**Hand-over note: self-levelling tracked carrier platform**

The customer moves pallets, machines and stone across sloping sites and into finished buildings. Loads slide on ordinary tracked dumpers, so they want a tracked carrier whose flat deck stays level. The operator walks beside it and controls it from a distance. We expect to sell 100 a year at a middle price.

**Load and ground**
- Payload 3000 kg, with its centre up to 400 mm ahead of or behind the deck's middle.
- Deck level on slopes of 18 degrees when climbing forwards, and of 12 degrees when descending or standing across the slope.
- Climbs 20 degrees fully loaded, crosses kerbs, and turns on the spot on dry concrete.
- At least 3.5 km/h on the flat.

**Size**
- Load area at least 2000 x 950 mm.
- Loading height adjustable, from 850 mm or lower to 950 mm or higher.
- Passes a 1650 mm gate. No longer than 2700 mm.
- No heavier than 2100 kg, for their trailer.

**Fits with**
- Their fork truck lifts the empty machine from the side. The forks are 150 x 50 mm, set 830 mm apart between centres.
- Their attachments use 3/8 inch ISO 7241-A hydraulic couplers and a 24 V, 10 A supply.

**Duty and surroundings**
- No exhaust, and no marks on indoor floors.
- 15 minutes at full power between charges, and an overnight recharge from a 230 V socket.
- Rain and mud, -15 to 45 °C.
- If the power or the remote signal is lost, everything stops and holds its position, on a slope too.

---

## What the slope and the load ask

I allow 1855 kg for the machine, so it weighs 4855 kg loaded.

- **Climbing 20 degrees:** 47.6 kN x sin 20 = 16.3 kN. With 5 % rolling resistance, 18.5 kN.
- **Each side's lift:** about 1.2 t of machine rides above the tracks. (3000 + 1185) kg x 9.81 / 2 = 20.5 kN.
- **Kerb:** one roller can carry half the machine, 24 kN.
- **Pitch:** 29.4 kN x 0.4 m = 11.8 kN m.
- **Tipping backwards at 20 degrees:** with the load 400 mm back and the machine's own centre 600 mm up, the resultant falls about 485 mm behind the middle. The rear roller stands at 606.

## Keeping the deck level

| Choice | Taken | Alternative, and why it loses |
|---|---|---|
| Across the slope | Each track on its own parallelogram arms | A deck tilting on a fixed undercarriage needs a separate lift for the loading height. Arms do both jobs |
| Along the slope | One cross pin and one cylinder | Lifting at four corners needs 1814 x tan 18 = 589 mm between the ends, against 328 mm from the arms |
| Travel | An electric motor at each sprocket | Hydraulic travel returns about two thirds of its input, so 10.6 kW would cost about 16 kW of battery |
| Battery | Eight 6 V lead blocks, 248 kg | Lithium is lighter but dearer, and the mass limit allows lead |

The arms are 425 mm between pivots and swing from 38 degrees below level to 9 above. That lifts 425 x (sin 38 + sin 9) = 328 mm. With one side up and the other down, the deck corrects atan(328 / 1295) = 14 degrees.

Each lift cylinder lies on the parallelogram's diagonal, on a lever of 90 to 113 mm. With the arm level, 20.5 kN x 425 / 113 = 77 kN, or 121 bar on a 90 mm bore. Across a slope the downhill side carries about 60 %, which makes 146 bar. Raising the deck at a standstill on dry concrete also drags the tracks inward: (20.5 kN x 335 + 0.8 x 23.8 kN x 262) / 90 = 132 kN, or 207 bar, and about 220 with the pins' friction. The relief valve opens at 250. Across a slope it takes less, because the uphill track, which carries less, slips first and limits the drag.

The pitch cylinder, 80/45, has a least lever of 278 mm. The off-centre load needs 11.8 kN m / 0.278 m = 42 kN, or 124 bar on the rod side. Its range is 20 degrees nose down and 15 nose up. The deck's nose floor rises towards the front, because a flat one would come within about 1 mm of the ground with the deck lowered and 20 degrees nose down.

## Where the cylinders push against each other

At the relief pressure each lift cylinder pushes 159 kN towards the chassis. The two middle lugs are therefore whole plates from side to side, so that the thrusts meet in them. The chassis tube is cut into three lengths between the plates. Long 35 mm pins with grease ways pass through end plates and lugs, and the arms turn on them in bronze bushes.

## Tracks that climb, turn and take kerbs

The motor gives 40 N m through a 56:1 hub reducer: 40 x 56 x 0.94 = 2100 N m. On the track's pitch radius of 177.5 mm that is 11.8 kN a side, 23.7 kN together, against 18.5. At 380 degrees a second the machine runs at 4.2 km/h. The spring brake holds 60 x 56 / 0.1775 = 18.9 kN a side, and the slope asks for 8.2.

Turning loaded on concrete at a friction of 0.8, with the weight on the rollers, takes 0.8 x 47.6 x 1.21 / 4 = 11.5 kN m, and about 12.9 with rolling resistance. The tracks give 2 x 11.8 x 0.605 = 14.3. The sprocket's underside is level with the rollers', though. If it bears too, the length grows to 1.51 m and the turn needs up to 15.8, which takes the motors' short-time peak: 57 N m gives 20.4. The side force spreads the open-bottomed beam, so webs tie its walls, two of them round the recoil spring.

Each track roller has two spherical roller bearings of 60 kN static rating. The idler's recoil spring is fitted at about 606 N/mm x 36 mm = 22 kN. Holding on 20 degrees, facing downhill, puts 16.3 kN on the idler, so the spring stays on its cage.

## One hundred machines: cut, bend and weld

At this volume plate and tube need no dedicated tools.

| Pieces | Material | Process and what it asks |
|---|---|---|
| Deck walls, webs, middle and tail floors | S355, 6 to 8 mm | Laser; flat outlines, notched where the fork tubes pass through |
| Nose floor, panels, guards, coamings | S235, 3 to 6 mm | Laser and brake; corners left open or split |
| Track beams | S355, 6 mm | Two bent angles, since the full section is too deep for the brake |
| Arms and links | S355, cheeks 8 and 20 mm | Laser; turned bosses welded through |
| Rims, fork pockets, chassis tubes | S355 hollow section | Sawn and drilled; end rims also slotted |
| Rollers | C45 | Turned |
| Track roller and idler axles, pins | 42CrMo4, quenched and tempered | Turned |
| Sprockets | Wear steel 450 HB, 20 mm | Cut and bored |
| Bushes | Phosphor bronze | Turned |
| Recoil springs | Spring steel, 20 mm wire | Hot-coiled, hardened, preset |

Bought: tracks, motors, reducers, cylinders with holding valves, bearings, seals, power pack, valves, batteries, inverters, charger and the radio set.

## Power, and losing it

Full rated power is 2 x 5.3 + 3 = 13.6 kW. At 85 % efficiency it draws 333 A at 48 V, behind a 355 A fuse. With the battery sagging to 44 V it is 364 A, so the fuse's time curve has to be checked. A 3 kW power pack feeds four valve sections: two lifts, pitch, and the attachment couplers. The stop circuit has two channels that bypass the processor. Either one lets the spring brakes close and the holding valves lock the cylinders.

## Lines across three moving joints

Hoses and motor leads drop beside the pitch pin, pass through the chassis tube and leave at its sides. The motor leads follow the rear arms and the track beams' cable boxes. The lift hoses roll in loops beside the barrels. Work hoses of 14 mm bend at 84 mm on the centre line. Grommets line the cable and hose holes in the chassis tube, the deck's main webs and the track frames.

## Building and reaching it

1. Weld the frames, bore the seats, paint, and press in the bushes.
2. Fit tensioner, idler, rollers and drive to each track beam. Lever the track on with the idler drawn back, then pump it tight with grease.
3. Pin arms, cylinders and track units to the chassis, with shims for the welded widths.
4. Equip the deck, with the pitch cylinder in it, lower it on, and fit the pitch pin and the pin of the cylinder's rod.
5. Lay the lines through, fill, bleed, set the sensors, and screw on the panels.

The motor comes off without the reducer, behind a lid with five screws. The pitch cylinder's upper pin comes out through a 90 mm hole behind the type plate.

## Check against the brief

| Target | Verdict |
|---|---|
| 3000 kg, 400 mm off centre | Cylinders suffice (220 and 124 bar), and so do the arm pins by the static sum below; structure to be tested |
| Level at 18 / 12 / 12 degrees | Met: 20 climbing, 15 descending, 14 across |
| Climb 20 degrees | Met where the ground gives a friction of 0.41: 23.7 kN against 18.5 |
| Kerbs; turning on concrete | To be tested; 14.3 kN m against 12.9 in the turn, or up to 15.8 if the sprockets bear too |
| 3.5 km/h | Met: 4.2 |
| Load area | Met: 2302 x 1094 mm, in three panels with 52 mm gaps |
| Loading height | Met: 763 to 1091 mm |
| Gate 1650 mm | Met with the deck raised: 1460. While it lowers, the width grows to 1640, which leaves only 5 mm a side, so the operator should raise the deck first |
| Length 2700 mm | Met: 2423 over the door latch |
| Mass 2100 kg | Met: 1855, to be weighed |
| Forks | Met with the deck raised: openings 168 x 68 mm, 831 apart. With it fully lowered, the tracks stand in front of their lowest 20 mm |
| Attachments | Met: ISO 7241-A couplers, 24 V 10 A socket |
| No exhaust, no marks | Met: battery drive, non-marking tracks |
| 15 minutes at full power | To be tested: 180 Ah / 333 A = 32 minutes nominal, but lead gives less at this current, and less again in the cold; the maker's discharge curve must show the 15 |
| Overnight charge | Met: 180 Ah / 45 A = 4 h, plus the taper. At 57 V the charger draws 45 x 57 / 0.9 / 230 = 12.4 A. One of 65 A could reach 18 A, too much for a 16 A socket |
| Weather | To be tested |
| Stop and hold | Provided for; to be tested on a loaded slope |
| Middle price | Not costed; bought parts and labour must be priced before release |

Weak spots that stay open:

- The tracks stay upright across a slope. On hard ground at 12 degrees one tread edge stands 186 x sin 12 = 39 mm clear. Whether rubber and guide lugs bear that needs a loaded test.
- With the deck lowered, the link eyes are 47 mm above the ground, so the manual must ask for a raised deck on rough ground.
- At the worst mix of pitch and lift the deck's tail passes the motor guard by 6 mm, and by an estimated 3 under load. If the first machine shows less, the tail walls must move in.
- The arm pins bend between cylinder bushes and lugs. Bushes of 60 mm would put half the thrust 40.5 mm from the lug's middle, which makes 770 MPa at the relief, against a yield of 750. Thicker pins would thin the arms' bosses and the cylinders' eyes, so the bushes are 30 mm long instead and sit at the ends of the eyes. With even bush pressure the lever is 25.5 mm: 38.5 kN x 25.5 mm / 4170 mm³ = 235 MPa under the loaded deck, and 486 at the relief. The price is a higher bush pressure, 38.5 kN / (35 x 30 mm²) = 37 MPa, and 76 at the relief, which greased bronze bears at this slow swing. A pin that gives way could drop the load beside the operator, so this needs strain gauges on the first machine and, before release, a sum with fatigue and the arms' own pull, which are left out here.
- On its stop the recoil spring takes 31 kN and reaches 8 x 31 kN x 80 mm / (3.14 x 20³ mm³) = 790 MPa in shear, so its heat treatment matters. The coil's curvature raises that to about 1100, and the spring maker has to work out the fatigue life.

design.py (build123d, millimetres) builds the pieces and their assembly, and ends with product, the parts list, where each made piece names the folder of its shop programs. Its other words: bodies: what moves as one, the first standing still; joins: how the copies of a body hold; joints: a tree, each at 0 in the pose drawn; stops: copies that meet at the end of a range; loops: pins that close a linkage; couples: gears, screws, belts and cables; rolls: how it runs on the floor; springs: their two ends; cables: drawn only; order: each copy with the way it comes from, and how far; show: about six seconds of the product at work; along: threaded on before the wire is fixed; carries: the load of its use; yearly: how many are made in a year; spec: the ratings, loads, sizes and flows of such a product; drives: what moves each axis; tools: tool points with their payload. Part 1 of 5:

FILE: design.py
import math
from collections import defaultdict
from functools import cache

from build123d import *

# Self-levelling tracked carrier for 3000 kg. The idlers lead (+x). Deck sizes hold for the deck lying level;
# a track unit's y runs outward from the middle of its track; an arm's y runs from its inner pivot to its outer one.

# ---------------------------------------------------------------- axes
PITCH_Z, PITCH_ANGLE = 615, 15
NOSE_DOWN, NOSE_UP = 20, 15
ARM_L, ARM_ANGLE, ARM_SWING = 425, 38, 47  # 330 of lift, 90 of track shift a side
UPPER, LOWER = (115, 525), (90, 415)  # inner pivots of the parallelogram, y and z
TRACK_Y = 605
ARM_OUT, ARM_DROP = ARM_L * math.cos(math.radians(ARM_ANGLE)), ARM_L * math.sin(math.radians(ARM_ANGLE))
OUTER_UPPER, OUTER_LOWER = [(y + ARM_OUT - TRACK_Y, z - ARM_DROP) for y, z in (UPPER, LOWER)]
PIVOT_GAP = math.dist(UPPER, LOWER)

# ---------------------------------------------------------------- track and wheels
TRACK_W, TREAD_W, CARCASS, TREAD_H, TREAD_GROOVE, CENTRE_GROOVE = 250, 186, 30, 18, 32, 18
LINKS, LINK_PITCH, TEETH = 96, 48.5, 23
GUIDE_IN, GUIDE_OUT, GUIDE_H, BEDDING = 13, 29, 18, 0.8  # two rows of guide lugs; how far the wheels sink into the rubber
SPROCKET, SPROCKET_R, TOOTH_H, SPROCKET_T = (-908, 215), 167, 15, 20
SPROCKET_BORE, SPROCKET_PCD, SPROCKET_SCREWS = 180.1, 215, 10
IDLER, IDLER_R, IDLER_T, IDLER_HUB_D, IDLER_HUB_W = (906, 196), 138, 20, 90, 72  # here the track's 96 links are taut
ROLLER_X, ROLLER_Z, ROLLER_D, ROLLER_W = (602, 282, -38, -358, -606), 123, 150, 108
CARRIER_X, CARRIER_Z, CARRIER_D, CARRIER_W = (483, -262), 338, 100, 96
WAIST_W, ROLLER_WAIST_D, CARRIER_WAIST_D, ROLLER_RIM, ROLLER_DISH = 62, 110, 50, 7, 4
COLLAR_D, SHOULDER, ROLLER_WASHER_D, ROLLER_WASHER_T, ROLLER_PAD_W, ROLLER_PAD_T = 44, 4.5, 52, 6, 60, 4
SMALL_BEARING, MOTOR_BEARING = (20, 47, 14, 28.6), (25, 52, 15, 33.6)  # 6204, 6205: bore, outside, width, inner ring
BIG_BEARING, WHEEL_SEAL = (30, 62, 20, 37.5), (40, 62, 7)  # 22206 and shaft seal; the idler takes twice the track's pull (38 kN on the brake), a roller on a kerb half the loaded machine (24 kN)
SEAL_GAP, SEAL_CONE = 3, (1.4, 1.8)  # from bearing to seal; a collar's lead-in ends 2.5 short of the lip
SEAT_PRESS, AXLE_PLAY, WHEEL_FLOAT = {BIG_BEARING: 0.02, SMALL_BEARING: 0.01}, 0.02, 0.2  # the outer rings turn under the load and are pressed in (N7, M7); the inner rings slide on their axles (g6), and float between two collars
ROLLER_SEAT, IDLER_SEAT = [face - WHEEL_SEAL[2] - SEAL_GAP - BIG_BEARING[2] for face in (ROLLER_W / 2 - ROLLER_DISH, IDLER_HUB_W / 2)]  # from a wheel's middle to its bearings
CARRIER_SEAT = CARRIER_W / 2 - 1 - SMALL_BEARING[2]

# ---------------------------------------------------------------- track frame
BEAM_X0, BEAM_X1, BEAM_Z0, BEAM_Z1, BEAM_HALF, BEAM_T, BEAM_R = -684, 920, 85, 275, 65, 6, 9
BEAM_IN = BEAM_HALF - BEAM_T
RAIL, RAIL_GAP, RAIL_END, RAIL_L = 16, 72, 915, (365, 200)  # idler rails, upper and lower
RAIL_Z = (IDLER[1] + (RAIL_GAP + RAIL) / 2, IDLER[1] - (RAIL_GAP + RAIL) / 2)
PLUG_SLOTS = (((540, 610), (655, 755), (810, 905)), ((722, 775), (810, 905)))
IDLER_SLOT_X, IDLER_SLOT_W, NOSE_X = 700, 30, 620
HATCH, HATCH_WINDOW, HATCH_T, HATCH_SCREWS = (255, 220), (76, 44), 2, ((-47, 25), (47, -25))
BEAM_HOLES, DOUBLER, TAIL_GUSSET = ((-480, 30), (140, 30)), (86, 100), (64, 36, 38)  # in the beam's top; length and width; length, height and y
BOX_Y, BOX_Z, BOX_X1, BOX_NOSE, BOX_T, BOX_R = -123, (160, 222, 256), 505, 30, 5, 7.5  # the cable box on the inner wall carries the lower pin's pull into the beam; its nose slants
BOX_BEND = BOX_R + BOX_T
BOX_PROFILE = [(-BEAM_HALF, BOX_Z[2]), (BOX_Y, BOX_Z[1]), (BOX_Y, BOX_Z[0]), (-BEAM_HALF, BOX_Z[0])]
BOX_SLOT, BOX_SLOT_SIZE, BOX_WAY, BOX_DRAINS, DRAIN_D = (-205, 193.7), (110, 32), (-94, 195), (-650, -340, -60, 470), 12  # the slot keeps a thickness from both bends
TAIL_T, EYE_X, TRACK_EYE, TRACK_EYE_D = 15, 365, (75, 318), 36
BRACKET_Y, BRACKET_T, CARRIER_KEEPER_T, CARRIER_KEEPER_SCREWS = 54, 8, 6, ((-18, 16), (18, 16))
COLLAR_FLANGE, ROLLER_SHIM = (58, 5), (45, 55, 1.5)  # the welded beam's width strays by 1; packs of shims are made up to let a roller set slide in with 0.2
ROLLER_AXLE, CARRIER_AXLE = (17, BEAM_IN - ROLLER_SHIM[2] - COLLAR_FLANGE[1]), (12.5, CARRIER_SEAT + SMALL_BEARING[2] + WHEEL_FLOAT)  # bore, half the length
CARRIER_SHIM = BRACKET_Y - BRACKET_T / 2 - CARRIER_AXLE[1]  # packs that are made up to the welded brackets
DRIVE_PLATE_Y, DRIVE_PLATE_T = -40, 15
GUARD_Y0, GUARD_Y1, GUARD_T = DRIVE_PLATE_Y - DRIVE_PLATE_T, -240, 3  # with the pitch cylinder on its stop, the deck's tail passes the lid by 6 at the worst lift
GUARD_END = BEAM_X0 - TAIL_T - SPROCKET[0]
GUARD = [(GUARD_END, 98), (40, 138), (-37, 138), (-101, 101), (-138, 37), (-138, 0)]  # upper half, about the sprocket
HOOD = [(GUARD_END + TAIL_T, -103), (305, -40), (305, 53), (GUARD_END + TAIL_T, 53)]
YOKE_X, YOKE_T, YOKE_HALF, YOKE_FORK, RECOIL = 715, 20, 38, 25, 15  # the recoil gives 30 of slack, where the track needs 47 to jump a tooth
TAKE_UP = (-40, 30)  # drawn back, the idler gives 80 of slack, where the guide lugs need 57 to pass it; pumped forward, it takes up 1.3 % of stretch
SPRING_Z, SPRING_D, SPRING_WIRE, SPRING_L, SPRING_FREE, SPRING_COILS = 213, 100, 20, 195, 231, 5.25
SPRING_SEAT_D, SPRING_SEAT_T, SPRING_BASE_SCREWS, TIE_ROD_D, GREASE_VALVE_X = 84, 12, ((-32, 28), (32, 28)), 24, HATCH[0]
BULKHEAD_X, BULKHEAD_T, BEAM_WEB_X = 312, 20, (110, -130, -265)
NOSE_WEB_X, NOSE_WEB_T, SPRING_ROOM, SPRING_DROP = (372, 514), 12, 3, 8  # just clear of the first two rollers; the tensioner slides in through them, lowered to pass the rails

# ---------------------------------------------------------------- travel drive, along y about the sprocket's axis
HUB_D, HUB_END, CAP_T = 180, 104, 12
MODULE, RING, SUN_1, SUN_2 = 1.5, 96, 12, 18
RATIO = (1 + RING / SUN_1) * (1 + RING / SUN_2) - 1
SPIGOT_D, MOTOR_PCD, MOTOR_SCREWS, MOTOR_FLANGE_T = 150, 232, 8, 12
MOTOR_D, MOTOR_END, STATOR_D, ROTOR_D, STACK, SHAFT_D = 206, -182, 190, 130, (-156, -86), 25
BRAKE_D, BRAKE_END, ENCODER_END = 165, -224, -237

# ---------------------------------------------------------------- arms and chassis
END_X, END_T, LUG_X, LUG_T = 302, 25, 115, 15  # outer faces of the end plates and of the middle lugs
ARM_X0, ARM_X1, ARM_H, CHEEK_T, ARM_PLATE_T, ARM_OVER = 120, 272, 70, 8, 6, 15
ARM_W, ARM_MID = ARM_X1 - ARM_X0, (ARM_X0 + ARM_X1) / 2
LINK_X0, BELLY_T, BELLY_WINDOW = 222, 4, 45
GLAND_RELIEF_Y, GLAND_RELIEF_W = 340, 50  # in the belly plate, where the lift cylinder's gland comes down as the deck is lowered
LINK_CHEEK_T, LINK_EYE_D, LINK_EYE_BLEND = 20, 80, 20  # beside the lift cylinder, the inner cheeks take most of a link's pull
PIN_D, PIN_PLAY, PIN_OUT, KEEPER_T, KEEPER_PLAY, KEEPER_DEEP, KEEPER_SCREW = 35, 0.1, 12, 6, 0.3, 5, 19
PIN_TIP, PIN_TAPER, LEAD_IN = 8, 2, 1  # a pin's tapered nose finds the chamfered bores
SHIM_T = 2  # the welded forks are 2.5 a side wider than what goes into them; packs of shims are made up to leave 0.5
PIN_L = 2 * END_X + PIN_OUT + PIN_TIP
BOSS_D, BUSH_D, BUSH_L, BUSH_FLANGE, PRESS, PITCH_PRESS = 54, 42, 35, 2.5, 0.06, 0.08  # the press takes half of a pin's play
SENSOR_Y, SENSOR_COVER, SENSOR_FOOT = 163, (124, 114, 46), 77
SENSOR_X, SENSOR_SOCKETS, SENSOR_TIP, SENSOR_UP = -36, (-9, 9), 26, 14  # two M12 sockets, in and out
SENSOR_WAY, LEAD_CLAMP_AT = (46, SENSOR_Y), ((-3, 150), (-3, 290))  # the clamps dip between the link's cheeks, and their screws lie over the belly plate's long slots
CORNER_GAP = 0.7  # where two folded walls meet
SENSOR_COVER_T, SENSOR_PITCH, CLAMP_AT, CLAMP_PITCH = 2, 48, (-45, 214), 30
LIFT_L = math.dist((UPPER[0] - TRACK_Y, UPPER[1]), OUTER_LOWER)
LIFT_ANGLE = math.degrees(math.asin((UPPER[1] - OUTER_LOWER[1]) / LIFT_L))
LIFT_BORE, PITCH_BORE, ROD_D, CYLINDER_EYE = (90, 104), (80, 94), 45, 64  # the barrels inside and outside
EYE_FLOAT, EYE_BUSH_L = 3, 30  # a cylinder finds its own place along its pins; short bushes, close to the lugs, spare the pins from bending
SPINE_W, SPINE_H, SPINE_T, SPINE_Z = 150, 100, 6, 515
SPINE_TOP, SPINE_LAND, SPINE_WAY_Z = SPINE_Z + SPINE_H / 2, (10, 6), 500  # the plates stand out beside and above the tube, for its welds
SPINE_END_L, SPINE_END_X = END_X - END_T - LUG_X, (END_X - END_T + LUG_X) / 2  # the tube is in three lengths, between the four plates
LEAD_WAYS, LEAD_OUT, HOSE_WAY, BUS_WAY, BUS_OUT = (-220, -160), -190, 68, 150, 190  # where motor leads, hoses and the bus go in at its top and out at its sides
SPINE_COVER_SCREWS, STRIP_Z, STRIP_SCREW = (56, 38), 394, 34
SADDLE_Y, SADDLE_T, PITCH_PIN_D, PITCH_BOSS, PITCH_BUSH_D = 53, 20, 50, (80, 138), 60  # pin and bushes
CLEVIS, CLEVIS_Y, CLEVIS_T, CLEVIS_KEEPER_SHIFT = (-345, 428), 43, 15, 6
CYLINDER_BASE, ACCESS_D = (-975, 890), 90  # in the deck; reamer and pin reach it through a hole behind the type plate

# ---------------------------------------------------------------- deck
DECK_L, DECK_W, RIM, RIM_T, RIM_TOP = 2400, 1110, 80, 4, 1055
RIM_Z0, RIM_X, RIM_Y = RIM_TOP - RIM, DECK_L / 2 - RIM, DECK_W / 2 - RIM  # the rim's underside and inner faces
RIM_HOLE, RIM_SMALL, RIM_PITCH, RIM_END_PITCH, RIM_HOLE_UP, RIM_SMALL_UP = 30, 13, 184.5, 226, 2, 20
RIM_DRAIN_X = 1100  # rain that gets in at the rim's holes runs out under its four corners
WALL_T, END_WALL_X, TAIL_Y, FLOOR_Z, FLOOR_T, TAIL_FLOOR_Z, COVER_T = 6, 1192, 417, 742, 6, 772, 5
WALL_IN, END_IN, TAIL_IN, FLOOR_TOP, TAIL_TOP = RIM_Y - WALL_T, END_WALL_X - WALL_T, TAIL_Y - WALL_T, FLOOR_Z + FLOOR_T, TAIL_FLOOR_Z + FLOOR_T
NOSE_KNEE, NOSE_Z, STEP_X, STEP_Z = 932, 850, -553, 840
SKID = [(-853, TAIL_FLOOR_Z), (-853, 713), (-977, 713), (-END_WALL_X, 767)]
FORK_X, FORK_W, FORK_H, FORK_T, FORK_L, FORK_Z = (443, -388), 180, 80, 6, 980, 778
FORK_TOP, FORK_FOOT = FORK_Z + FORK_H / 2, FORK_W / 2 - 0.1  # the floors meet the tubes at their corner radius
WEB_Y, WEB_T, DECK_LUG_T = 94, 8, 20  # inner face of the two main webs
WEB_OUT, WEB_WAY_Z, LINK_WAYS = WEB_Y + WEB_T, 945, ((255, 1024), (480, 960))  # the battery link, and the lead from the main fuse
WEB_WAYS, WEB_HOLES = [(-1090, 900), *((x, WEB_WAY_Z) for x in (-790, -570, 630, 855)), (1010, 880)], [(x, WEB_WAY_Z) for x in (-200, 200)]  # for cables and hoses; for lightness
DECK_EYE_X, DECK_EYE = (1142, -445), (516, 922)
FRAME_T, PANEL_T, PANEL_H, PANEL_W, PANEL_GAP_X, PANEL_GAP, PANEL_END, PANEL_SLOPE = 8, 3, 28, 1094, 426, 52, 1151, 58
FRAME_TOP, MID_PANEL_L = RIM_TOP + FRAME_T, 2 * PANEL_GAP_X - PANEL_GAP
PANEL_TOP, END_PANEL_X = FRAME_TOP + PANEL_H, PANEL_GAP_X + PANEL_GAP / 2
PANEL_FOOT = PANEL_END + (PANEL_H - PANEL_T) / math.tan(math.radians(PANEL_SLOPE))
WINDOWS = ((-RIM_X + 8, -PANEL_GAP_X - 41, TAIL_IN + 2), (41 - PANEL_GAP_X, PANEL_GAP_X - 41, WALL_IN + 2), (PANEL_GAP_X + 41, RIM_X - 8, WALL_IN + 2))  # in the top frame: from x, to x, half the width
RIB_PITCH, RIB_W, RIB_T, RIB_L, END_RIB_X = 125, 50, 2.5, 1040, 775  # the ribs lie across the webs: a quarter of the load on one of them gives 200 MPa
COAMING, COAMING_T, COAMING_Y, COAMING_X = 20, 3, 532, (390, 460, 1058, 1122)  # upstands round the windows, under the panels, keep the rain out
TAB, TAB_L, TAB_HOLE, TAB_RELIEF = 28, 28, 17, (3, 10)
MID_TABS = [(s * MID_PANEL_L / 2, y, s) for s in (1, -1) for y in (500, -500)]  # root x, y, the way it points
END_TABS = [(END_PANEL_X, y, -1) for y in (440, -440)] + [(PANEL_FOOT, y, 1) for y in (450, 0, -450)]
POCKET, POCKET_W, POCKET_RIM, POCKET_RIM_T = (1095, 450), 54, 8, 2
LAMPS, LAMP_PITCH = ((1039, 877, 90), (-575, 909, -45)), 84  # x, z, lean
SIDE_COVER_SCREWS = [(x, z) for x in (752, 950) for z in (803, 903)]
FUSE_COVER, FUSE_COVER_PITCH = (445, 888), 156
TYPE_PLATE, TYPE_PLATE_T, TYPE_PLATE_PITCH, AERIAL, AERIAL_PITCH = CYLINDER_BASE, 2, 104, (-1112, 946), 100
CANISTER, CANISTER_SCREWS, CANISTER_TAB = (-25, 912), ((208, 0), (-186, 0)), 6
SOCKET, SOCKET_PITCH, COUPLERS = (301, 918), 90, ((445, 940), (383, 940))
DOOR, DOOR_SIZE, DOOR_T, DOOR_LAP = (234, 874), (314, 190), 5, 17
FOAM_T, FOAM_GAP = 8, 5.5  # battery pads, free and squeezed
GASKET, DOOR_GAP = (8, 7.5), 5.5  # a soft seal, free and squeezed, that takes some 50 N to shut
DOOR_FACE = END_WALL_X + DOOR_GAP + DOOR_T
HINGE_Y, HINGE_Z, HINGE_SCREW, LATCH, LATCH_SCREW = 70, (825, 925), (19, 12), (345, 875), -38
RECEIVER, RECEIVER_SCREWS = (-22, 864), (76, 82)
CONSOLE, CONSOLE_SIZE, CONSOLE_DEEP, CONSOLE_T = (-268, 877), (232, 145), 88, 2
STOP_AT, KEY_AT, TOGGLE_AT, PILOT_AT = (-288, 838), (-275, 892), (-200, 830), (-182, 876)

# ---------------------------------------------------------------- equipment in the deck
BATTERY, BATTERY_X, BATTERY_Y, POST_X, POST_H = (260, 181, 255), (-104, 156), (192.5, 373.5), 96, 18
BATTERY_TOP, BATTERY_STOP, BAR_Y, BAR_T, BAR_BOLTS = FLOOR_TOP + BATTERY[2], (320, 10, 40), sum(BATTERY_Y) / 2, 8, (372, -317)
BAR_W, BAR_LEG, PAD_L = 40, 38, BATTERY_STOP[0]
TAIL_UNITS = {  # middle x, y and the pitch of the screws along x and y
    "left inverter": (-655, 310, 180, 130), "right inverter": (-655, -310, 180, 130), "charger": (-935, 280, 310, 160),
    "converter": (-655, 160, 150, 0), "controller": (-900, -262, 216, 100), "contactor": (-720, -160, 84, 0), "branch fuses": (-720, -211, 84, 0),
    "precharge relay": (-612, -195, 70, 0), "drive fuses": (-515, -280, 0, 130), "socket relay": (-515, 160, 0, 70), "inclinometer": (-515, -150, 0, SENSOR_PITCH)}
NOSE_UNITS = {"pump controller": (630, 290, 130, 180), "power pack": (830, 250, 150, 130), "tank": (735, -285, 340, 260), "manifold": (740, 0, 250, 130)}
FOOT_T, FUSE_AT, FUSE_PITCH, VALVE_PITCH, CHASSIS_SENSOR_X, EARTH_AT = 6, (480, -255), 130, 52, 240, (-1130, 160)
ISOLATOR_AT, ISOLATOR_SCREWS = (470, -395), ((42, -22), (42, 22))  # behind the fuse cover
DRAINS = {"middle": ((-272, 440), (325, 440)), "nose": ((560, 450), (560, 50), (895, 450), (895, 50)), "tail": ((-1160, 385), (-510, 440))}  # on both sides
LINE_CLAMPS = {  # the screws, and each line's place and diameter across the clamp
    "Lead clamp": ((0,), {"phases": (22, 30), "signal": (-11, 8)}),
    "Twin hose clamp": ((0,), {1: (13, 14), -1: (-13, 14)}),
    "Loom clamp": ((-84, 84), {"plus": (-66, 18), "pump": (-47, 12), "valves": (-32, 8), "sensors": (-20, 6), -1: (-5, 14), 1: (14, 14), "socket": (30, 7), "bus": (43, 7), "minus": (64, 18)})}
CLAMP_H = {"Lead clamp": 40, "Twin hose clamp": 30, "Loom clamp": 30}
LINE_CLAMP_W, LOOM_BAR_T, LOOM_X, LOOM_Z, DROP_X, DROP_Y, DROP_Z = 30, 8, (-290, 0, 290), 980, 350, 40, 920  # bars between the webs, for what runs through and for what drops to the chassis
BOARD, BOARD_T, BOARD_R, BOARD_Z, CASE, GLAND_X, GLAND_Z = (160, 120), 1.6, 3, 12, (196, 150, 62), (-64, -32, 0, 32, 64), 40
BOARD_HOLES = [(x, y) for x in (-75, 0, 75) for y in (-55, 55)]
BOARD_PLUGS = {"inlet": (-62, -45), "console": (-32, -45), "charger": (0, -45), "receiver": (32, -45), "bus": (60, -45), "stop": (-64, 4), "radio stop": (-36, 4), "contactor state": (68, 6),
               "valves": (-6, 45), "lamps": (30, 45), "socket relay": (42, 45), "contactor": (54, 45), "precharge": (66, 45)}
GROMMETS = {"Arm grommet": (22, ARM_PLATE_T, 16), "Chassis top grommet": (50, SPINE_T, 45), "Chassis side grommet": (44, SPINE_T, 40),  # hole, plate, bore
            "Tail plate grommet": (44, TAIL_T, 39), "Web grommet": (110, WEB_T, 104), "Link grommet": (34, WEB_T, 29)}

X, Y, Z = (1, 0, 0), (0, 1, 0), (0, 0, 1)
BACK, INWARD, DOWN = (-1, 0, 0), (0, -1, 0), (0, 0, -1)
SIDES = (("left", 1), ("right", -1))
CUT = Mode.SUBTRACT


# ---------------------------------------------------------------- sketching helpers
def polar(r, degrees):
    return r * math.cos(math.radians(degrees)), r * math.sin(math.radians(degrees))


def circle_of(pcd, count, start=0):
    return [polar(pcd / 2, start + 360 * k / count) for k in range(count)]


def corners(dx, dy, x=0, y=0):
    """A screw pattern: four places, or two if one pitch is 0."""
    return sorted({(x + i * dx / 2, y + j * dy / 2) for i in (1, -1) for j in (1, -1)})


def shape(*points, mode=Mode.ADD):
    turn = sum(a[0] * b[1] - b[0] * a[1] for a, b in zip(points, points[1:] + points[:1]))
    Polygon(*(points if turn > 0 else points[::-1]), align=None, mode=mode)


def window(x0, x1, y0, y1, r=0, mode=CUT):
    with Locations(((x0 + x1) / 2, (y0 + y1) / 2)):
        RectangleRounded(abs(x1 - x0), abs(y1 - y0), r, mode=mode) if r else Rectangle(abs(x1 - x0), abs(y1 - y0), mode=mode)


def holes(d, *places, mode=CUT):
    with Locations(*places):
        Circle(d / 2, mode=mode)


def wrap(*wheels):
    """The edges of a band round wheels (x, y, r), counter-clockwise; r = 0 is a corner."""
    runs = []
    for a, b in zip(wheels, wheels[1:] + wheels[:1]):
        way = math.degrees(math.atan2(b[1] - a[1], b[0] - a[0]) - math.acos((a[2] - b[2]) / math.dist(a[:2], b[:2])))
        runs.append((way, *(Vector(w[:2]) + Vector(polar(w[2], way)) for w in (a, b))))
    edges = []
    for wheel, (before, _, end), (way, start, stop) in zip(wheels, runs[-1:] + runs, runs):
        if wheel[2]:
            edges.append(Edge.make_three_point_arc(end, Vector(wheel[:2]) + Vector(polar(wheel[2], before + (way - before) % 360 / 2)), start))
        edges.append(Edge.make_line(start, stop))
    return edges


def hull(*wheels, mode=Mode.ADD):
    add(Face(Wire(wrap(*wheels))), mode=mode)


def folded(points, t, r):
    """The section of a bent sheet: one face runs through the points, the metal lies to its left, r is the inner radius."""
    points = [Vector(p) for p in points]
    ways = [(b - a).normalized() for a, b in zip(points, points[1:])]
    left = [Vector(-w.Y, w.X) for w in ways]
    edges = [Edge.make_line(p, p + n * t) for p, n in ((points[0], left[0]), (points[-1], left[-1]))]
    for depth in (0, t):
        at = points[0] + left[0] * depth
        for k, corner in enumerate(points[1:-1]):
            turn = math.atan2(ways[k].cross(ways[k + 1]).Z, ways[k].dot(ways[k + 1]))
            radius = r + t if turn > 0 else -r
            centre = corner - ways[k] * radius * math.tan(turn / 2) + left[k] * radius
            a, m, b = (centre - n * (radius - depth) for n in (left[k], (left[k] + left[k + 1]).normalized(), left[k + 1]))
            edges += [Edge.make_line(at, a), Edge.make_three_point_arc(a, m, b)]
            at = b
        edges.append(Edge.make_line(at, points[-1] + left[-1] * depth))
    face = Face(Wire(edges))
    return face if face.normal_at().Z > 0 else -face


def plate(t):
    """Gives the sketch its thickness, half to each side."""
    extrude(amount=t / 2, both=True)


def block(x0, x1, y0, y1, z0, z1, r=0, mode=Mode.ADD):
    """A box between six faces; r rounds its upright edges."""
    with BuildSketch(Plane.XY.offset(z0), mode=Mode.PRIVATE) as plan:
        window(x0, x1, y0, y1, r, Mode.ADD)
    extrude(plan.sketch, z1 - z0, dir=Z, mode=mode)


def rounds(d, start, end, *places, axis=Z, mode=Mode.ADD):
    """Round bars or holes along an axis; places are the two other coordinates, in the order x, y, z."""
    k = axis.index(1)
    for place in places or [(0, 0)]:
        add(Solid.make_cylinder(d / 2, abs(end - start), Plane((*place[:k], min(start, end), *place[k:]), z_dir=axis)), mode=mode)


def turned(*points):
    """Revolves a half section (r, z) about z."""
    with BuildSketch(Plane.XZ, mode=Mode.PRIVATE) as half:
        shape(*points)
    revolve(half.sketch, Axis.Z)


def doubled(*points):
    """A half section that is the same at both ends, from the points of its upper end."""
    return (*points, *((r, -z) for r, z in points[::-1]))


def strip(edge, way, length, points, t, r, mode=Mode.ADD):
    """A length of folded sheet whose section runs through the points (out along way from edge, z)."""
    plane = Plane(edge, x_dir=way, z_dir=Vector(way).cross(Vector(Z)))
    extrude(plane * folded(points, t, r), length / 2, both=True, mode=mode)


def flange(edge, way, length, section, t, r):
    """A flange on the sheet whose top is z = 0: from its inner end at edge, it runs along way through the points of section."""
    strip(edge, way, length, [*section[::-1], (0, 0)], t, r)


def lead_in(part, d):
    """Chamfers both mouths of the pin bores."""
    chamfer([edge for edge in part.edges().filter_by(GeomType.CIRCLE) if edge.is_closed and abs(2 * edge.radius - d) < 0.01], LEAD_IN)


# ================================================================ track frame
@cache
def make_left_beam_half():  # the beam is too deep for the brake, so two angles are butt-welded along its top
    with BuildPart() as beam:
        section = folded([(BEAM_HALF, BEAM_Z0), (BEAM_HALF, BEAM_Z1), (0, BEAM_Z1)], BEAM_T, BEAM_R)
        extrude(Plane.YZ.offset(BEAM_X0) * section, BEAM_X1 - BEAM_X0, dir=X)
        with BuildSketch(Plane.XZ):  # both walls alike, so that one beam serves either track
            for x in ROLLER_X:
                hull((x, ROLLER_Z, COLLAR_D / 2 + 0.2), (x, BEAM_Z0 - COLLAR_D, COLLAR_D / 2 + 0.2))
            for z, slots in zip(RAIL_Z, PLUG_SLOTS):
                for x0, x1 in slots:
                    hull((x0 + 3, z, 3), (x1 - 3, z, 3))
            shape((BEAM_X1 - 60, BEAM_Z0), (BEAM_X1, BEAM_Z0), (BEAM_X1, BEAM_Z0 + 30))
            with Locations(HATCH):
                RectangleRounded(*HATCH_WINDOW, 8)  # way to the grease valve
            holes(5, *[(HATCH[0] + x, HATCH[1] + z) for x, z in HATCH_SCREWS], mode=Mode.ADD)
        extrude(amount=BEAM_HALF, both=True, mode=CUT)
        with BuildSketch(Plane.XY.offset(BEAM_Z1)):
            hull((IDLER_SLOT_X, 0, IDLER_SLOT_W / 2), (BEAM_X1, 0, IDLER_SLOT_W / 2))
            holes(8, *BEAM_HOLES, mode=Mode.ADD)
        extrude(amount=-BEAM_T, mode=CUT)
    return beam.part


@cache
def make_right_beam_half():
    with BuildPart() as beam:
        add(mirror(make_left_beam_half(), Plane.XZ, mode=Mode.PRIVATE))
    return beam.part


@cache
def make_nose_plate():
    with BuildPart() as nose:
        with BuildSketch():
            window(NOSE_X, BEAM_X1, -50, 50, 4, Mode.ADD)
            hull((IDLER_SLOT_X, 0, IDLER_SLOT_W / 2), (BEAM_X1, 0, IDLER_SLOT_W / 2), mode=CUT)
        plate(BRACKET_T)
    return nose.part


@cache
def make_beam_doubler():
    with BuildPart() as doubler:
        with BuildSketch():
            window(BEAM_X0, BEAM_X0 + DOUBLER[0], -DOUBLER[1] / 2, DOUBLER[1] / 2, 0, Mode.ADD)
        plate(BRACKET_T)
    return doubler.part


@cache
def make_tail_gusset():
    length, height, _ = TAIL_GUSSET
    with BuildPart() as gusset:
        with BuildSketch():
            shape((0, 0), (length, 0), (length, 3), (3, height), (0, height))
        plate(BRACKET_T)
    return gusset.part


def bar(length, w, h):
    with BuildPart() as stock:
        Box(length, w, h)
    return stock.part


@cache
def make_upper_rail():
    return bar(RAIL_L[0], RAIL, RAIL)


@cache
def make_lower_rail():
    return bar(RAIL_L[1], RAIL, RAIL)


@cache
def make_tensioner_seat():
    with BuildPart() as seat:
        with BuildSketch():
            window(-BEAM_IN, BEAM_IN, SPRING_Z - 16, BEAM_Z1 - BEAM_T, 0, Mode.ADD)
            chamfer(vertices().group_by(Axis.Y)[-1], 10)
            hull((0, SPRING_Z, TIE_ROD_D - 1), (0, BEAM_Z0, TIE_ROD_D - 1), mode=CUT)  # room for the tie rod and its nut
            holes(9, *[(y, SPRING_Z + z) for y, z in SPRING_BASE_SCREWS])
        plate(BULKHEAD_T)
    return seat.part


def beam_inside():
    window(-BEAM_IN, BEAM_IN, BEAM_Z0 + 10, BEAM_Z1 - BEAM_T, 0, Mode.ADD)
    chamfer(vertices().group_by(Axis.Y)[-1], 10)


@cache
def make_beam_web():  # keeps the open beam square where the arms pull on it
    with BuildPart() as web:
        with BuildSketch():
            beam_inside()
        plate(BRACKET_T)
    return web.part


@cache
def make_nose_web():  # ties both walls round the spring, against the rollers' side force in a skid turn
    r = SPRING_D / 2 + SPRING_ROOM
    with BuildPart() as web:
        with BuildSketch():
            beam_inside()
            hull((0, SPRING_Z, r), (0, SPRING_Z - SPRING_DROP, r), mode=CUT)
            window(-r / 2, r / 2, SPRING_Z, BEAM_Z1)
        plate(NOSE_WEB_T)
    return web.part


@cache
def make_left_cable_box():
    knee = Vector(BOX_PROFILE[1])
    slope = (Vector(BOX_PROFILE[0]) - knee).normalized()
    start = Vector(BOX_PROFILE[0]) - slope * BOX_T * slope.Y / slope.X  # the roof's lower edge touches the beam
    with BuildPart() as box:
        extrude(Plane.YZ.offset(BEAM_X0) * folded([start, *BOX_PROFILE[1:]], BOX_T, BOX_R), BOX_X1 - BEAM_X0, dir=X)
        for a, b in ((start, knee + slope * 2 * BOX_T), (Vector(BOX_Y + BOX_BEND, BOX_Z[0]), Vector(BOX_PROFILE[3]))):  # roof and floor run on to the slanted cap
            tips = [(BOX_X1 + (p.X - BOX_Y) * math.tan(math.radians(BOX_NOSE)), p.X, p.Y) for p in (a, b)]
            extrude(Face(Wire.make_polygon([(BOX_X1, a.X, a.Y), *tips, (BOX_X1, b.X, b.Y)])), BOX_T, dir=(0, a.Y - b.Y, b.X - a.X))
        with BuildSketch(Plane.XZ.offset(-BOX_Y)):  # the motor's leads come in here
            with Locations(BOX_SLOT):
                SlotOverall(*BOX_SLOT_SIZE)
        extrude(amount=-BOX_T, mode=CUT)
        rounds(DRAIN_D, BOX_Z[0], BOX_Z[0] + BOX_T, *[(x, BOX_WAY[0] + 6) for x in BOX_DRAINS], mode=CUT)
    return box.part


@cache
def make_right_cable_box():
    with BuildPart() as box:
        add(mirror(make_left_cable_box(), Plane.XZ, mode=Mode.PRIVATE))
    return box.part


@cache
def make_slot_grommet():
    with BuildPart() as grommet:
        for more, t, mode in ((0, BOX_T + 4, Mode.ADD), (-4, BOX_T + 4, CUT)):
            with BuildSketch():
                SlotOverall(*(size + more for size in BOX_SLOT_SIZE))
            extrude(amount=t / 2, both=True, mode=mode)
        with BuildSketch(*[Plane.XY.offset(z) for z in (BOX_T / 2, -BOX_T / 2 - 2)]):  # a lip on each side of the sheet
            SlotOverall(*(size + 3 for size in BOX_SLOT_SIZE))
            SlotOverall(*BOX_SLOT_SIZE, mode=CUT)
        extrude(amount=2)
    return grommet.part


@cache
def make_box_cap():
    with BuildPart() as cap:
        with BuildSketch():
            shape(*[((y - BOX_Y) / math.cos(math.radians(BOX_NOSE)), z) for y, z in BOX_PROFILE])
            fillet(vertices().group_by(Axis.X)[0], BOX_BEND)
        plate(BOX_T)
    return cap.part


@cache
def make_tail_plate():
    with BuildPart() as tail:
        with BuildSketch():
            hull((-BEAM_HALF, BEAM_Z0, 0), (BEAM_HALF + 6, BEAM_Z0, 0), (*TRACK_EYE, TRACK_EYE_D), (-BEAM_HALF, SPROCKET[1] + 110, 0))
            window(GUARD_Y1, -BEAM_HALF, SPROCKET[1] - 105, SPROCKET[1] + 110, 0, Mode.ADD)  # wing that carries the motor guard
            holes(TRACK_EYE_D, TRACK_EYE)
            holes(GROMMETS["Tail plate grommet"][0], BOX_WAY)  # cable way
        plate(TAIL_T)
    return tail.part


@cache
def make_track_eye():
    with BuildPart() as eye:
        with BuildSketch():
            hull((BEAM_HALF, 170, 0), (BEAM_HALF + 10, 170, 0), (*TRACK_EYE, TRACK_EYE_D), (-BEAM_HALF - 12, BEAM_Z1 + 14, 0), (-BEAM_HALF - 12, BOX_Z[2] + 4, 0))
            window(-BEAM_HALF - 0.2, BEAM_HALF, 100, BEAM_Z1)
            window(-2 * BEAM_HALF, 0, 100, BOX_Z[2] + 4)
            holes(TRACK_EYE_D, TRACK_EYE)
        plate(TAIL_T)
    return eye.part


def keeper_screws(upper, lower):
    middle, way = (Vector(upper) + Vector(lower)) / 2, (Vector(upper) - Vector(lower)).normalized()
    return [tuple(middle + way * s * KEEPER_SCREW)[:2] for s in (1, -1)]


def track_lug(t, tapped):
    with BuildSketch() as box:  # the notch follows the cable box's bends, so that the weld runs round them without a gap
        shape(*BOX_PROFILE)
        fillet(vertices().group_by(Axis.X)[0], BOX_BEND)
    with BuildPart() as lug:
        with BuildSketch():
            hull((*OUTER_LOWER, ARM_H / 2), (BOX_Y + BOX_BEND + 2, BOX_Z[0], 0), (-BEAM_IN, BOX_Z[1], 0), (-BEAM_IN, BEAM_Z1, 0), (*OUTER_UPPER, ARM_H / 2))
            window(-BEAM_HALF, BEAM_HALF, BEAM_Z0, BEAM_Z1, BEAM_R + BEAM_T)
            add(box.sketch, mode=CUT)
            holes(PIN_D, OUTER_UPPER, OUTER_LOWER)
            if tapped:
                holes(8, *keeper_screws(OUTER_UPPER, OUTER_LOWER))
        plate(t)
        lead_in(lug, PIN_D)
    return lug.part


@cache
def make_track_pivot_plate():
    return track_lug(END_T, True)


@cache
def make_track_middle_lug():
    return track_lug(LUG_T, False)


@cache
def make_carrier_bracket():
    foot = BEAM_Z1 - CARRIER_Z
    with BuildPart() as bracket:
        with BuildSketch():
            hull((-100, foot, 0), (100, foot, 0), (100, foot + 5, 0), (0, 0, 34), (-100, foot + 5, 0))
            window(-50, 50, foot - 20, foot + 16, 10)  # dirt falls out here
            add(Circle(CARRIER_D / 2 + 6, mode=Mode.PRIVATE) & Pos(0, foot + 10) * Rectangle(100, 20, mode=Mode.PRIVATE))
            holes(CARRIER_AXLE[0], (0, 0))
            holes(6, *CARRIER_KEEPER_SCREWS)
        plate(BRACKET_T)
    return bracket.part


@cache
def make_carrier_keeper():
    with BuildPart() as keeper:
        with BuildSketch():
            hull((-14, -20, 7), (14, -20, 7), (*CARRIER_KEEPER_SCREWS[1], 11), (*CARRIER_KEEPER_SCREWS[0], 11))
            window(-9.2, 9.2, -40, 11.5, 2)  # holds the bolt's hexagon
            holes(6.6, *CARRIER_KEEPER_SCREWS)
        plate(CARRIER_KEEPER_T)
    return keeper.part


@cache
def make_hatch_cover():
    with BuildPart() as cover:
        with BuildSketch():
            RectangleRounded(112, 68, 4)
            holes(5.5, *HATCH_SCREWS)
        plate(HATCH_T)
    return cover.part


GUARD_OUTLINE = GUARD[:-1] + [(x, -z) for x, z in GUARD[-2::-1]]
MOTOR_HOLES, JIG_HOLES = circle_of(MOTOR_PCD, MOTOR_SCREWS, 22.5), circle_of(194, 4, 45)
REDUCER_HOLES = circle_of(MOTOR_PCD, 4)  # the reducer's own screws, between the motor's ears
DOWEL_X, DOWEL_D, DOWEL_L = 94, 10, 30  # clocks the reducer
LID_TAB_T, LID_TAB_HOLE = 8, 8


def lid_tabs():
    """Each tab's root on the inside of the guard or the hood, and the way it points."""
    tabs = []
    for a, b, along in ((GUARD[0], GUARD[1], 105), (GUARD[2], GUARD[3], 60), (HOOD[0], HOOD[1], 76)):
        way = (Vector(b) - Vector(a)).normalized()
        inward = Vector(-way.Y, way.X)
        root = Vector(a) + way * along + inward * GUARD_T
        tabs += [(Vector(root.X, s * root.Y), Vector(inward.X, s * inward.Y)) for s in ((1, -1) if a in GUARD else (1,))]
    return tabs


@cache
def make_drive_plate():
    with BuildPart() as drive:
        with BuildSketch():
            shape(*GUARD_OUTLINE)
            holes(SPIGOT_D, (0, 0))
            holes(13, *MOTOR_HOLES, *REDUCER_HOLES)
            holes(DOWEL_D, (DOWEL_X, 0))
            holes(6.6, *JIG_HOLES)
        plate(DRIVE_PLATE_T)
    return drive.part


@cache
def make_guard_half():
    with BuildPart() as half:
        with BuildSketch():
            add(folded(GUARD, GUARD_T, GUARD_T))
        plate(GUARD_Y0 - GUARD_Y1)
    return half.part


@cache
def make_guard_hood():
    start = Vector(HOOD[0]) + (Vector(HOOD[1]) - Vector(HOOD[0])).normalized() * 2.5
    with BuildPart() as hood:
        with BuildSketch():
            add(folded([start, *HOOD[1:]], GUARD_T, GUARD_T))
        plate(BOX_Y - GUARD_Y1)
    return hood.part


@cache
def make_lid_tab():
    with BuildPart() as tab:
        with BuildSketch():
            hull((0, -9, 0), (LID_TAB_HOLE, 0, 9), (0, 9, 0))
            holes(6, (LID_TAB_HOLE, 0))
        plate(LID_TAB_T)
    return tab.part


@cache
def make_guard_lid():
    with BuildPart() as lid:
        with BuildSketch():
            shape(*GUARD_OUTLINE, *HOOD[:3], (GUARD_END, HOOD[2][1]))
            holes(6.6, *[root + way * LID_TAB_HOLE for root, way in lid_tabs()])
        plate(GUARD_T)
    return lid.part


# ================================================================ wheels and tensioner
def bearing_seat(bearing, floor, mouth):
    """The half section of a wheel's bore, from the shoulder behind a bearing to the mouth.."""
    seat = (bearing[1] - SEAT_PRESS[bearing]) / 2
    return [(seat - SHOULDER, floor), (seat, floor), (seat, mouth - 1), (seat + 0.5, mouth)]


def rims(d, width, waist):
    """The half section of two rims that run beside the guide lugs."""
    return [(d / 2 - 2, width / 2), (d / 2, width / 2 - 2), (d / 2, WAIST_W / 2), (waist / 2, WAIST_W / 2)]


@cache
def make_track_roller():
    dish, half = ROLLER_D / 2 - ROLLER_RIM, ROLLER_W / 2
    with BuildPart() as roller:  # the room between its two seals is packed with grease
        turned(*doubled(*bearing_seat(BIG_BEARING, ROLLER_SEAT, half - ROLLER_DISH), (dish - ROLLER_DISH, half - ROLLER_DISH), (dish, half), *rims(ROLLER_D, ROLLER_W, ROLLER_WAIST_D)))
    return roller.part


@cache
def make_carrier_roller():
    with BuildPart() as roller:
        turned(*doubled(*bearing_seat(SMALL_BEARING, CARRIER_SEAT, CARRIER_W / 2), *rims(CARRIER_D, CARRIER_W, CARRIER_WAIST_D)))
    return roller.part


def axle(bore, half, bearing):
    """A sleeve that slides through both inner rings."""
    seat = (bearing[0] - AXLE_PLAY) / 2
    with BuildPart() as sleeve:
        turned(*doubled((bore / 2, half), (seat - 0.8, half), (seat, half - 0.8)))
    return sleeve.part


@cache
def make_roller_axle():
    return axle(*ROLLER_AXLE, BIG_BEARING)


@cache
def make_carrier_axle():
    return axle(*CARRIER_AXLE, SMALL_BEARING)


@cache
def make_roller_collar():
    face, (cone_r, cone_l) = BEAM_IN - ROLLER_SHIM[2], SEAL_CONE
    nose, floor, end = ROLLER_SEAT + BIG_BEARING[2] + WHEEL_FLOAT - face, -COLLAR_FLANGE[1], BEAM_HALF - 1 - face
    bore, bolt, lip, seat, flange = BIG_BEARING[0] / 2 + 0.03, ROLLER_AXLE[0] / 2, WHEEL_SEAL[0] / 2, COLLAR_D / 2, COLLAR_FLANGE[0] / 2
    with BuildPart() as collar:  # z = 0 bears through the shims on the beam's wall, the bore's floor on the axle; the nose runs in the seal and stops the inner ring
        turned((bore + 0.5, nose), (lip - cone_r, nose), (lip, nose + cone_l), (lip, floor), (flange, floor), (flange, -1.5), (flange - 1.5, 0), (seat, 0), (seat, end - 0.5), (seat - 0.5, end),
               (bolt, end), (bolt, floor), (bore, floor), (bore, nose + 0.5))
    return collar.part


@cache
def make_shaft_seal(bore, d, width):  # DIN 3760 AS; z = 0 is the side of the dust lip
    r, out = bore / 2, d / 2
    with BuildPart() as seal:
        turned((r + 1.5, 0), (out - 0.6, 0), (out, 0.7), (out, width - 0.7), (out - 0.6, width), (out - 2.3, width), (out - 2.3, 2), (r + 2.2, 2), (r + 2.5, width - 1), (r + 1.6, width - 0.4),
               (r - 0.2, width - 2), (r + 1.2, 1.6), (r, 0.7), (r, 0.3))
    return seal.part


@cache
def make_roller_pad():  # bridges the slot in the beam's wall
    half = ROLLER_PAD_W / 2
    with BuildPart() as pad:
        with BuildSketch():
            hull((-half, BEAM_Z0 - ROLLER_Z, 0), (half, BEAM_Z0 - ROLLER_Z, 0), (0, 0, half))
            holes(ROLLER_AXLE[0], (0, 0))
        plate(ROLLER_PAD_T)
    return pad.part


@cache
def make_roller_washer():
    with BuildPart() as washer:
        with BuildSketch():
            Circle(ROLLER_WASHER_D / 2)
            holes(ROLLER_AXLE[0], (0, 0))
        extrude(amount=ROLLER_WASHER_T)
    return washer.part


@cache
def make_idler_disc():
    with BuildPart() as disc:
        with BuildSketch():
            Circle(IDLER_R)
            holes(IDLER_HUB_D - 7.7, (0, 0))
            holes(40, *circle_of(184, 8, 30))
        plate(IDLER_T)
    return disc.part


@cache
def make_idler_hub():
    half, r = IDLER_HUB_W / 2, IDLER_HUB_D / 2
    with BuildPart() as hub:  # the disc goes on against the shoulder; the room between the seals is packed with grease
        turned(*doubled(*bearing_seat(BIG_BEARING, IDLER_SEAT, half)[::-1]), (r - 2, -half), (r, 2 - half), (r, -IDLER_T / 2), (r - 4, -IDLER_T / 2), (r - 4, half - 2), (r - 6, half))
    return hub.part


IDLER_COLLAR = (IDLER_SEAT + BIG_BEARING[2] + WHEEL_FLOAT, YOKE_HALF - 0.5)  # from the axle's shoulder to the yoke's arm


@cache
def make_idler_axle():
    seat, neck, end = (BIG_BEARING[0] - AXLE_PLAY) / 2, (YOKE_FORK + PRESS) / 2, YOKE_HALF + YOKE_T - 1
    with BuildPart() as pin:
        turned(*doubled((0, end), (neck - 1, end), (neck, end - 1), (neck, IDLER_COLLAR[0]), (seat - 0.5, IDLER_COLLAR[0]), (seat, IDLER_COLLAR[0] - 0.5)))
    return pin.part


@cache
def make_idler_collar():  # z = 0 stops the inner ring; the seal runs on its outside
    bore, lip, length = YOKE_FORK / 2, WHEEL_SEAL[0] / 2, IDLER_COLLAR[1] - IDLER_COLLAR[0]
    with BuildPart() as collar:
        turned((bore + 0.5, 0), (lip - SEAL_CONE[0], 0), (lip, SEAL_CONE[1]), (lip, length), (bore, length), (bore, 0.5))
    return collar.part


@cache
def make_yoke_arm():
    half = RAIL_GAP / 2 - 0.5
    with BuildPart() as arm:
        with BuildSketch():
            window(YOKE_X - IDLER[0], 28, -half, half, 0, Mode.ADD)
            chamfer(vertices().group_by(Axis.X)[-1], 6)
            chamfer(vertices().group_by(Axis.X)[0].sort_by(Axis.Y)[0], 14)  # clears the front roller
            hull((0, 0, YOKE_FORK / 2 + 0.2), (40, 0, YOKE_FORK / 2 + 0.2), mode=CUT)  # the track's pull keeps the axle in this fork
        plate(YOKE_T)
    return arm.part


@cache
def make_yoke_bridge():
    with BuildPart() as bridge:
        with BuildSketch():
            hull((-YOKE_HALF, IDLER[1] - 20, 0), (YOKE_HALF, IDLER[1] - 20, 0), (0, SPRING_Z, YOKE_HALF))
            holes(13.5, (0, SPRING_Z))
        plate(YOKE_T)
    return bridge.part

@cache
def make_recoil_spring():  # hot-coiled, quenched and tempered, and preset
    with BuildPart() as spring:
        rounds(SPRING_D, 0, SPRING_L)
        rounds(SPRING_D - 2 * SPRING_WIRE, 0, SPRING_L, mode=CUT)
    return spring.part


# The tensioner lies along z from the seat's face. Its spring is caged between the base and the cylinder's flange by the tie rod's nut; the ram, in series with it, stands on grease.
TENSIONER_X = BULKHEAD_X + BULKHEAD_T
TENSIONER_L, GREASE_VALVE_AT, TIE_ROD_THREAD = YOKE_X - TENSIONER_X, GREASE_VALVE_X - TENSIONER_X, -68  # the thread is long enough to draw the free spring up
GREASE_BORE, RAM_D, PISTON_AT = 40, 36, (140, 200)
TIE_ROD_TAIL = 10  # its radius


@cache
def make_spring_base():
    with BuildPart() as base:
        with BuildSketch():
            Circle(SPRING_SEAT_D / 2)
            hull((0, 0, 20), *[(y, z, 10) for y, z in SPRING_BASE_SCREWS[::-1]])
            holes(TIE_ROD_D + 0.5, (0, 0))
            holes(8, *SPRING_BASE_SCREWS)
        extrude(amount=SPRING_SEAT_T)
    return base.part


@cache
def make_tensioner_cylinder():  # grease cylinder with the spring's flange and the tie rod
    rod, guide, flange, bore = TIE_ROD_D / 2, SPRING_D / 2 - SPRING_WIRE - 1, SPRING_SEAT_T + SPRING_L, GREASE_BORE / 2
    shoulder, floor, gland = SPRING_SEAT_T + RECOIL, PISTON_AT[0] + TAKE_UP[0], PISTON_AT[1] + TAKE_UP[1]
    with BuildPart() as cylinder:
        turned((0, GREASE_VALVE_AT - 12), (TIE_ROD_TAIL, GREASE_VALVE_AT - 12), (TIE_ROD_TAIL, TIE_ROD_THREAD), (rod, TIE_ROD_THREAD), (rod, shoulder), (guide, shoulder), (guide, flange),
               (SPRING_SEAT_D / 2, flange), (SPRING_SEAT_D / 2, flange + SPRING_SEAT_T), (guide, flange + SPRING_SEAT_T), (guide, gland + 15), (RAM_D / 2 + 0.05, gland + 15), (RAM_D / 2 + 0.05, gland),
               (bore, gland), (bore, floor), (2.5, floor), (2.5, GREASE_VALVE_AT), (0, GREASE_VALVE_AT))
        rounds(10, 0, TIE_ROD_TAIL, (0, GREASE_VALVE_AT), axis=X, mode=CUT)
    return cylinder.part


@cache
def make_tensioner_ram():
    piston = GREASE_BORE / 2 - 0.05
    with BuildPart() as ram:
        turned((0, PISTON_AT[0]), (piston, PISTON_AT[0]), (piston, PISTON_AT[1]), (RAM_D / 2, PISTON_AT[1]), (RAM_D / 2, TENSIONER_L), (6, TENSIONER_L), (6, TENSIONER_L - 28), (0, TENSIONER_L - 28))
        for s in (1, -1):  # flats for a spanner
            block(s * 16, s * RAM_D, -RAM_D, RAM_D, TENSIONER_L - 28, TENSIONER_L - 10, mode=CUT)
    return ram.part


@cache
def make_grease_valve():  # a nipple fills the cylinder; a turn back on the hexagon lets the grease out
    with BuildPart() as valve:
        turned((0, -7), (5, -7), (5, 0), (6.5, 0), (6.5, 28), (2.5, 28), (2.5, 32), (3.25, 33), (3.25, 34), (1.6, 36.5), (0, 36.5))
        hexagon(17, 14, 28)
    return valve.part


def track_path(out):
    """The line that lies so far outside the track's running face, about the sprocket's axis."""
    wheels = [(*SPROCKET, SPROCKET_R), (ROLLER_X[0], ROLLER_Z, ROLLER_D / 2), (*IDLER, IDLER_R), *[(x, CARRIER_Z, CARRIER_D / 2) for x in CARRIER_X]]
    return wrap(*[(x - SPROCKET[0], z - SPROCKET[1], r + out) for x, z, r in wheels])


PITCH_R = TEETH * LINK_PITCH / (2 * math.pi)


def track_links(count, shift):
    """Even places round the track, counted from the sprocket's rearmost point: x along the track, y out of the rubber from the running face, to the inside of the loop."""
    edges, places = track_path(PITCH_R - SPROCKET_R), []
    whole = sum(e.length for e in edges)
    for k in range(count):
        s, i = (edges[0].length / 2 + (k + shift) * whole / count) % whole, 0
        while s > edges[i].length:
            s, i = s - edges[i].length, i + 1
        at, way = edges[i] @ (s / edges[i].length), edges[i] % (s / edges[i].length)
        places.append(Plane(at + Vector(-way.Y, way.X) * (PITCH_R - SPROCKET_R), x_dir=way, z_dir=Z).location)
    return places


@cache
def make_rubber_track():
    thick, groove = CARCASS + TREAD_H, TREAD_GROOVE / 2
    with BuildPart() as across:
        with BuildSketch():
            hull((0, -CARCASS - groove - 1, groove), (0, -thick - groove, groove + 3))
        plate(TRACK_W + 2)
    with BuildPart() as pocket:  # takes a sprocket tooth, between two steel cores
        with BuildSketch():
            shape((-16, 2), (-9, -TOOTH_H - 2), (9, -TOOTH_H - 2), (16, 2))
        plate(SPROCKET_T + 4)
    with BuildPart() as lug:
        with BuildSketch():
            shape((-13, -3), (13, -3), (7, GUIDE_H), (-7, GUIDE_H))
        plate(GUIDE_OUT - GUIDE_IN)
    with BuildPart() as track:
        extrude(Face(Wire(track_path(thick))), TRACK_W / 2, both=True)
        for side in (0, -1):
            flank = track.faces().sort_by(Axis.Z)[side]
            chamfer(flank.edges(), TREAD_H, (TRACK_W - TREAD_W) / 2, reference=flank)
        extrude(Face(Wire(track_path(-BEDDING))), TRACK_W, both=True, mode=CUT)
        extrude(Face(Wire(track_path(thick + 5)), [Wire(track_path(thick - 10))]), CENTRE_GROOVE / 2, both=True, mode=CUT)
        add([at * across.part for at in track_links(LINKS // 2, 0.25)] + [at * pocket.part for at in track_links(LINKS, 0)], mode=CUT)
        add([at * Pos(0, 0, s * (GUIDE_IN + GUIDE_OUT) / 2) * lug.part for at in track_links(LINKS, 0.5) for s in (1, -1)])
    return track.part


SPROCKET_HOLES = circle_of(SPROCKET_PCD, SPROCKET_SCREWS)


@cache
def make_sprocket():
    with BuildPart() as sprocket:
        with BuildSketch():
            Circle(SPROCKET_R)
            with PolarLocations(SPROCKET_R, TEETH, 180):
                shape((-3, -13), (TOOTH_H, -6), (TOOTH_H, 6), (-3, 13))
            holes(SPROCKET_BORE, (0, 0))
            holes(10.5, *SPROCKET_HOLES)
        plate(SPROCKET_T)
    return sprocket.part


# ================================================================ travel drive: a bought hub reducer and motor, z outward
HUB_FLANGE, SPINDLE_FLANGE, RING_R = -SPROCKET_T / 2 - 12, DRIVE_PLATE_Y + 16, MODULE * RING / 2
HUB_BEARING, HUB_BEARING_Z = (100, 140, 18, 119), (-14, 16)
STAGES = ((SUN_1, 78, 96), (SUN_2, 44, 70))  # the sun's teeth, and where the gears lie


def planet_pins(sun):
    return circle_of(MODULE * (RING + sun) / 2, 3)


@cache
def make_reducer_spindle():
    with BuildPart() as spindle:  # its nose carries the planets of the slow stage
        turned((20, GUARD_Y0 + 5), (SPIGOT_D / 2 - 1, GUARD_Y0 + 5), (SPIGOT_D / 2 - 0.03, GUARD_Y0 + 6), (SPIGOT_D / 2 - 0.03, DRIVE_PLATE_Y), (128, DRIVE_PLATE_Y), (128, SPINDLE_FLANGE),
               (56, SPINDLE_FLANGE), (56, HUB_BEARING_Z[0]), (50, HUB_BEARING_Z[0]), (50, 34), (58, 34), (58, STAGES[1][1]), (28, STAGES[1][1]), (28, SPINDLE_FLANGE), (20, SPINDLE_FLANGE))
        rounds(24, STAGES[1][1], STAGES[1][2] + 1, *planet_pins(SUN_2))
        rounds(12, DRIVE_PLATE_Y, SPINDLE_FLANGE, *MOTOR_HOLES, *REDUCER_HOLES, mode=CUT)
        rounds(DOWEL_D + 0.1, DRIVE_PLATE_Y, SPINDLE_FLANGE, (DOWEL_X, 0), mode=CUT)
    return spindle.part


@cache
def make_reducer_hub():
    seat, inner, outer = HUB_BEARING[1] / 2, HUB_BEARING_Z[0] + HUB_BEARING[2], HUB_BEARING_Z[1]
    with BuildPart() as hub:  # the ring gear is its bore
        turned((82, HUB_FLANGE), (122, HUB_FLANGE), (122, -SPROCKET_T / 2), (HUB_D / 2, -SPROCKET_T / 2), (HUB_D / 2, HUB_END), (RING_R, HUB_END), (RING_R, 38), (seat, 38), (seat, outer),
               (seat - 5, outer), (seat - 5, inner), (seat, inner), (seat, -16), (82, -16))
        rounds(10, HUB_FLANGE, -SPROCKET_T / 2, *SPROCKET_HOLES, mode=CUT)
    return hub.part


@cache
def make_reducer_cap():
    top = HUB_END + CAP_T
    with BuildPart() as cap:
        turned((0, HUB_END + 2), (RING_R, HUB_END + 2), (RING_R, HUB_END), (HUB_D / 2, HUB_END), (HUB_D / 2, top - 2), (HUB_D / 2 - 2, top), (82, top), (82, top - 4), (76, top - 4), (74, top - 1), (0, top - 1))
        rounds(26, top - 3, top, (0, 0), (0, 58), mode=CUT)  # level and drain plugs
        rounds(21, top - 3, top - 1, (0, 0), (0, 58))
        with BuildSketch(Plane.XY.offset(top)):
            with Locations((0, 0), (0, 58)):
                RegularPolygon(4.6, 6)
        extrude(amount=-5, mode=CUT)
        block(-36, 36, -60, -32, top - 2, top, 2, CUT)  # field for the rating plate
    return cap.part


def ring(bore, outside, z0, z1):
    with BuildPart() as part:
        rounds(outside, z0, z1)
        rounds(bore, z0, z1, mode=CUT)
    return part.part


@cache
def make_inner_ring(bearing):
    return ring(bearing[0], bearing[3], 0, bearing[2])


@cache
def make_outer_ring(bearing):
    return ring(bearing[3] + 0.6, bearing[1], 0, bearing[2])


@cache
def make_reducer_face_seal():
    return ring(146, 163.6, SPINDLE_FLANGE, -16.1)


@cache
def make_reducer_planet(sun, z0, z1):
    return ring(24, MODULE * (RING - sun) / 2 - 0.4, z0, z1)


@cache
def make_reducer_carrier():
    with BuildPart() as carrier:  # the fast stage's planet carrier, with the slow stage's sun
        rounds(MODULE * SUN_2, STAGES[1][1], STAGES[1][2] + 2)
        rounds(116, STAGES[1][2] + 2, STAGES[0][1])
        rounds(24, STAGES[0][1], STAGES[0][2] + 1, *planet_pins(SUN_1))
        rounds(MODULE * SUN_1 + 0.2, STAGES[1][1], STAGES[0][1], mode=CUT)
    return carrier.part


@cache
def make_reducer_sun_shaft():
    with BuildPart() as sun:  # a splined socket takes the motor's shaft
        turned((0, -30), (SHAFT_D / 2, -30), (SHAFT_D / 2, GUARD_Y0 + 6), (19.9, GUARD_Y0 + 6), (19.9, -18), (MODULE * SUN_1 / 2, -18), (MODULE * SUN_1 / 2, HUB_END + 1.9), (0, HUB_END + 1.9))
    return sun.part


MOTOR_BEARING_Z = (GUARD_Y0 - 17, MOTOR_END + 2)
TERMINAL_BOX = (140, -120)
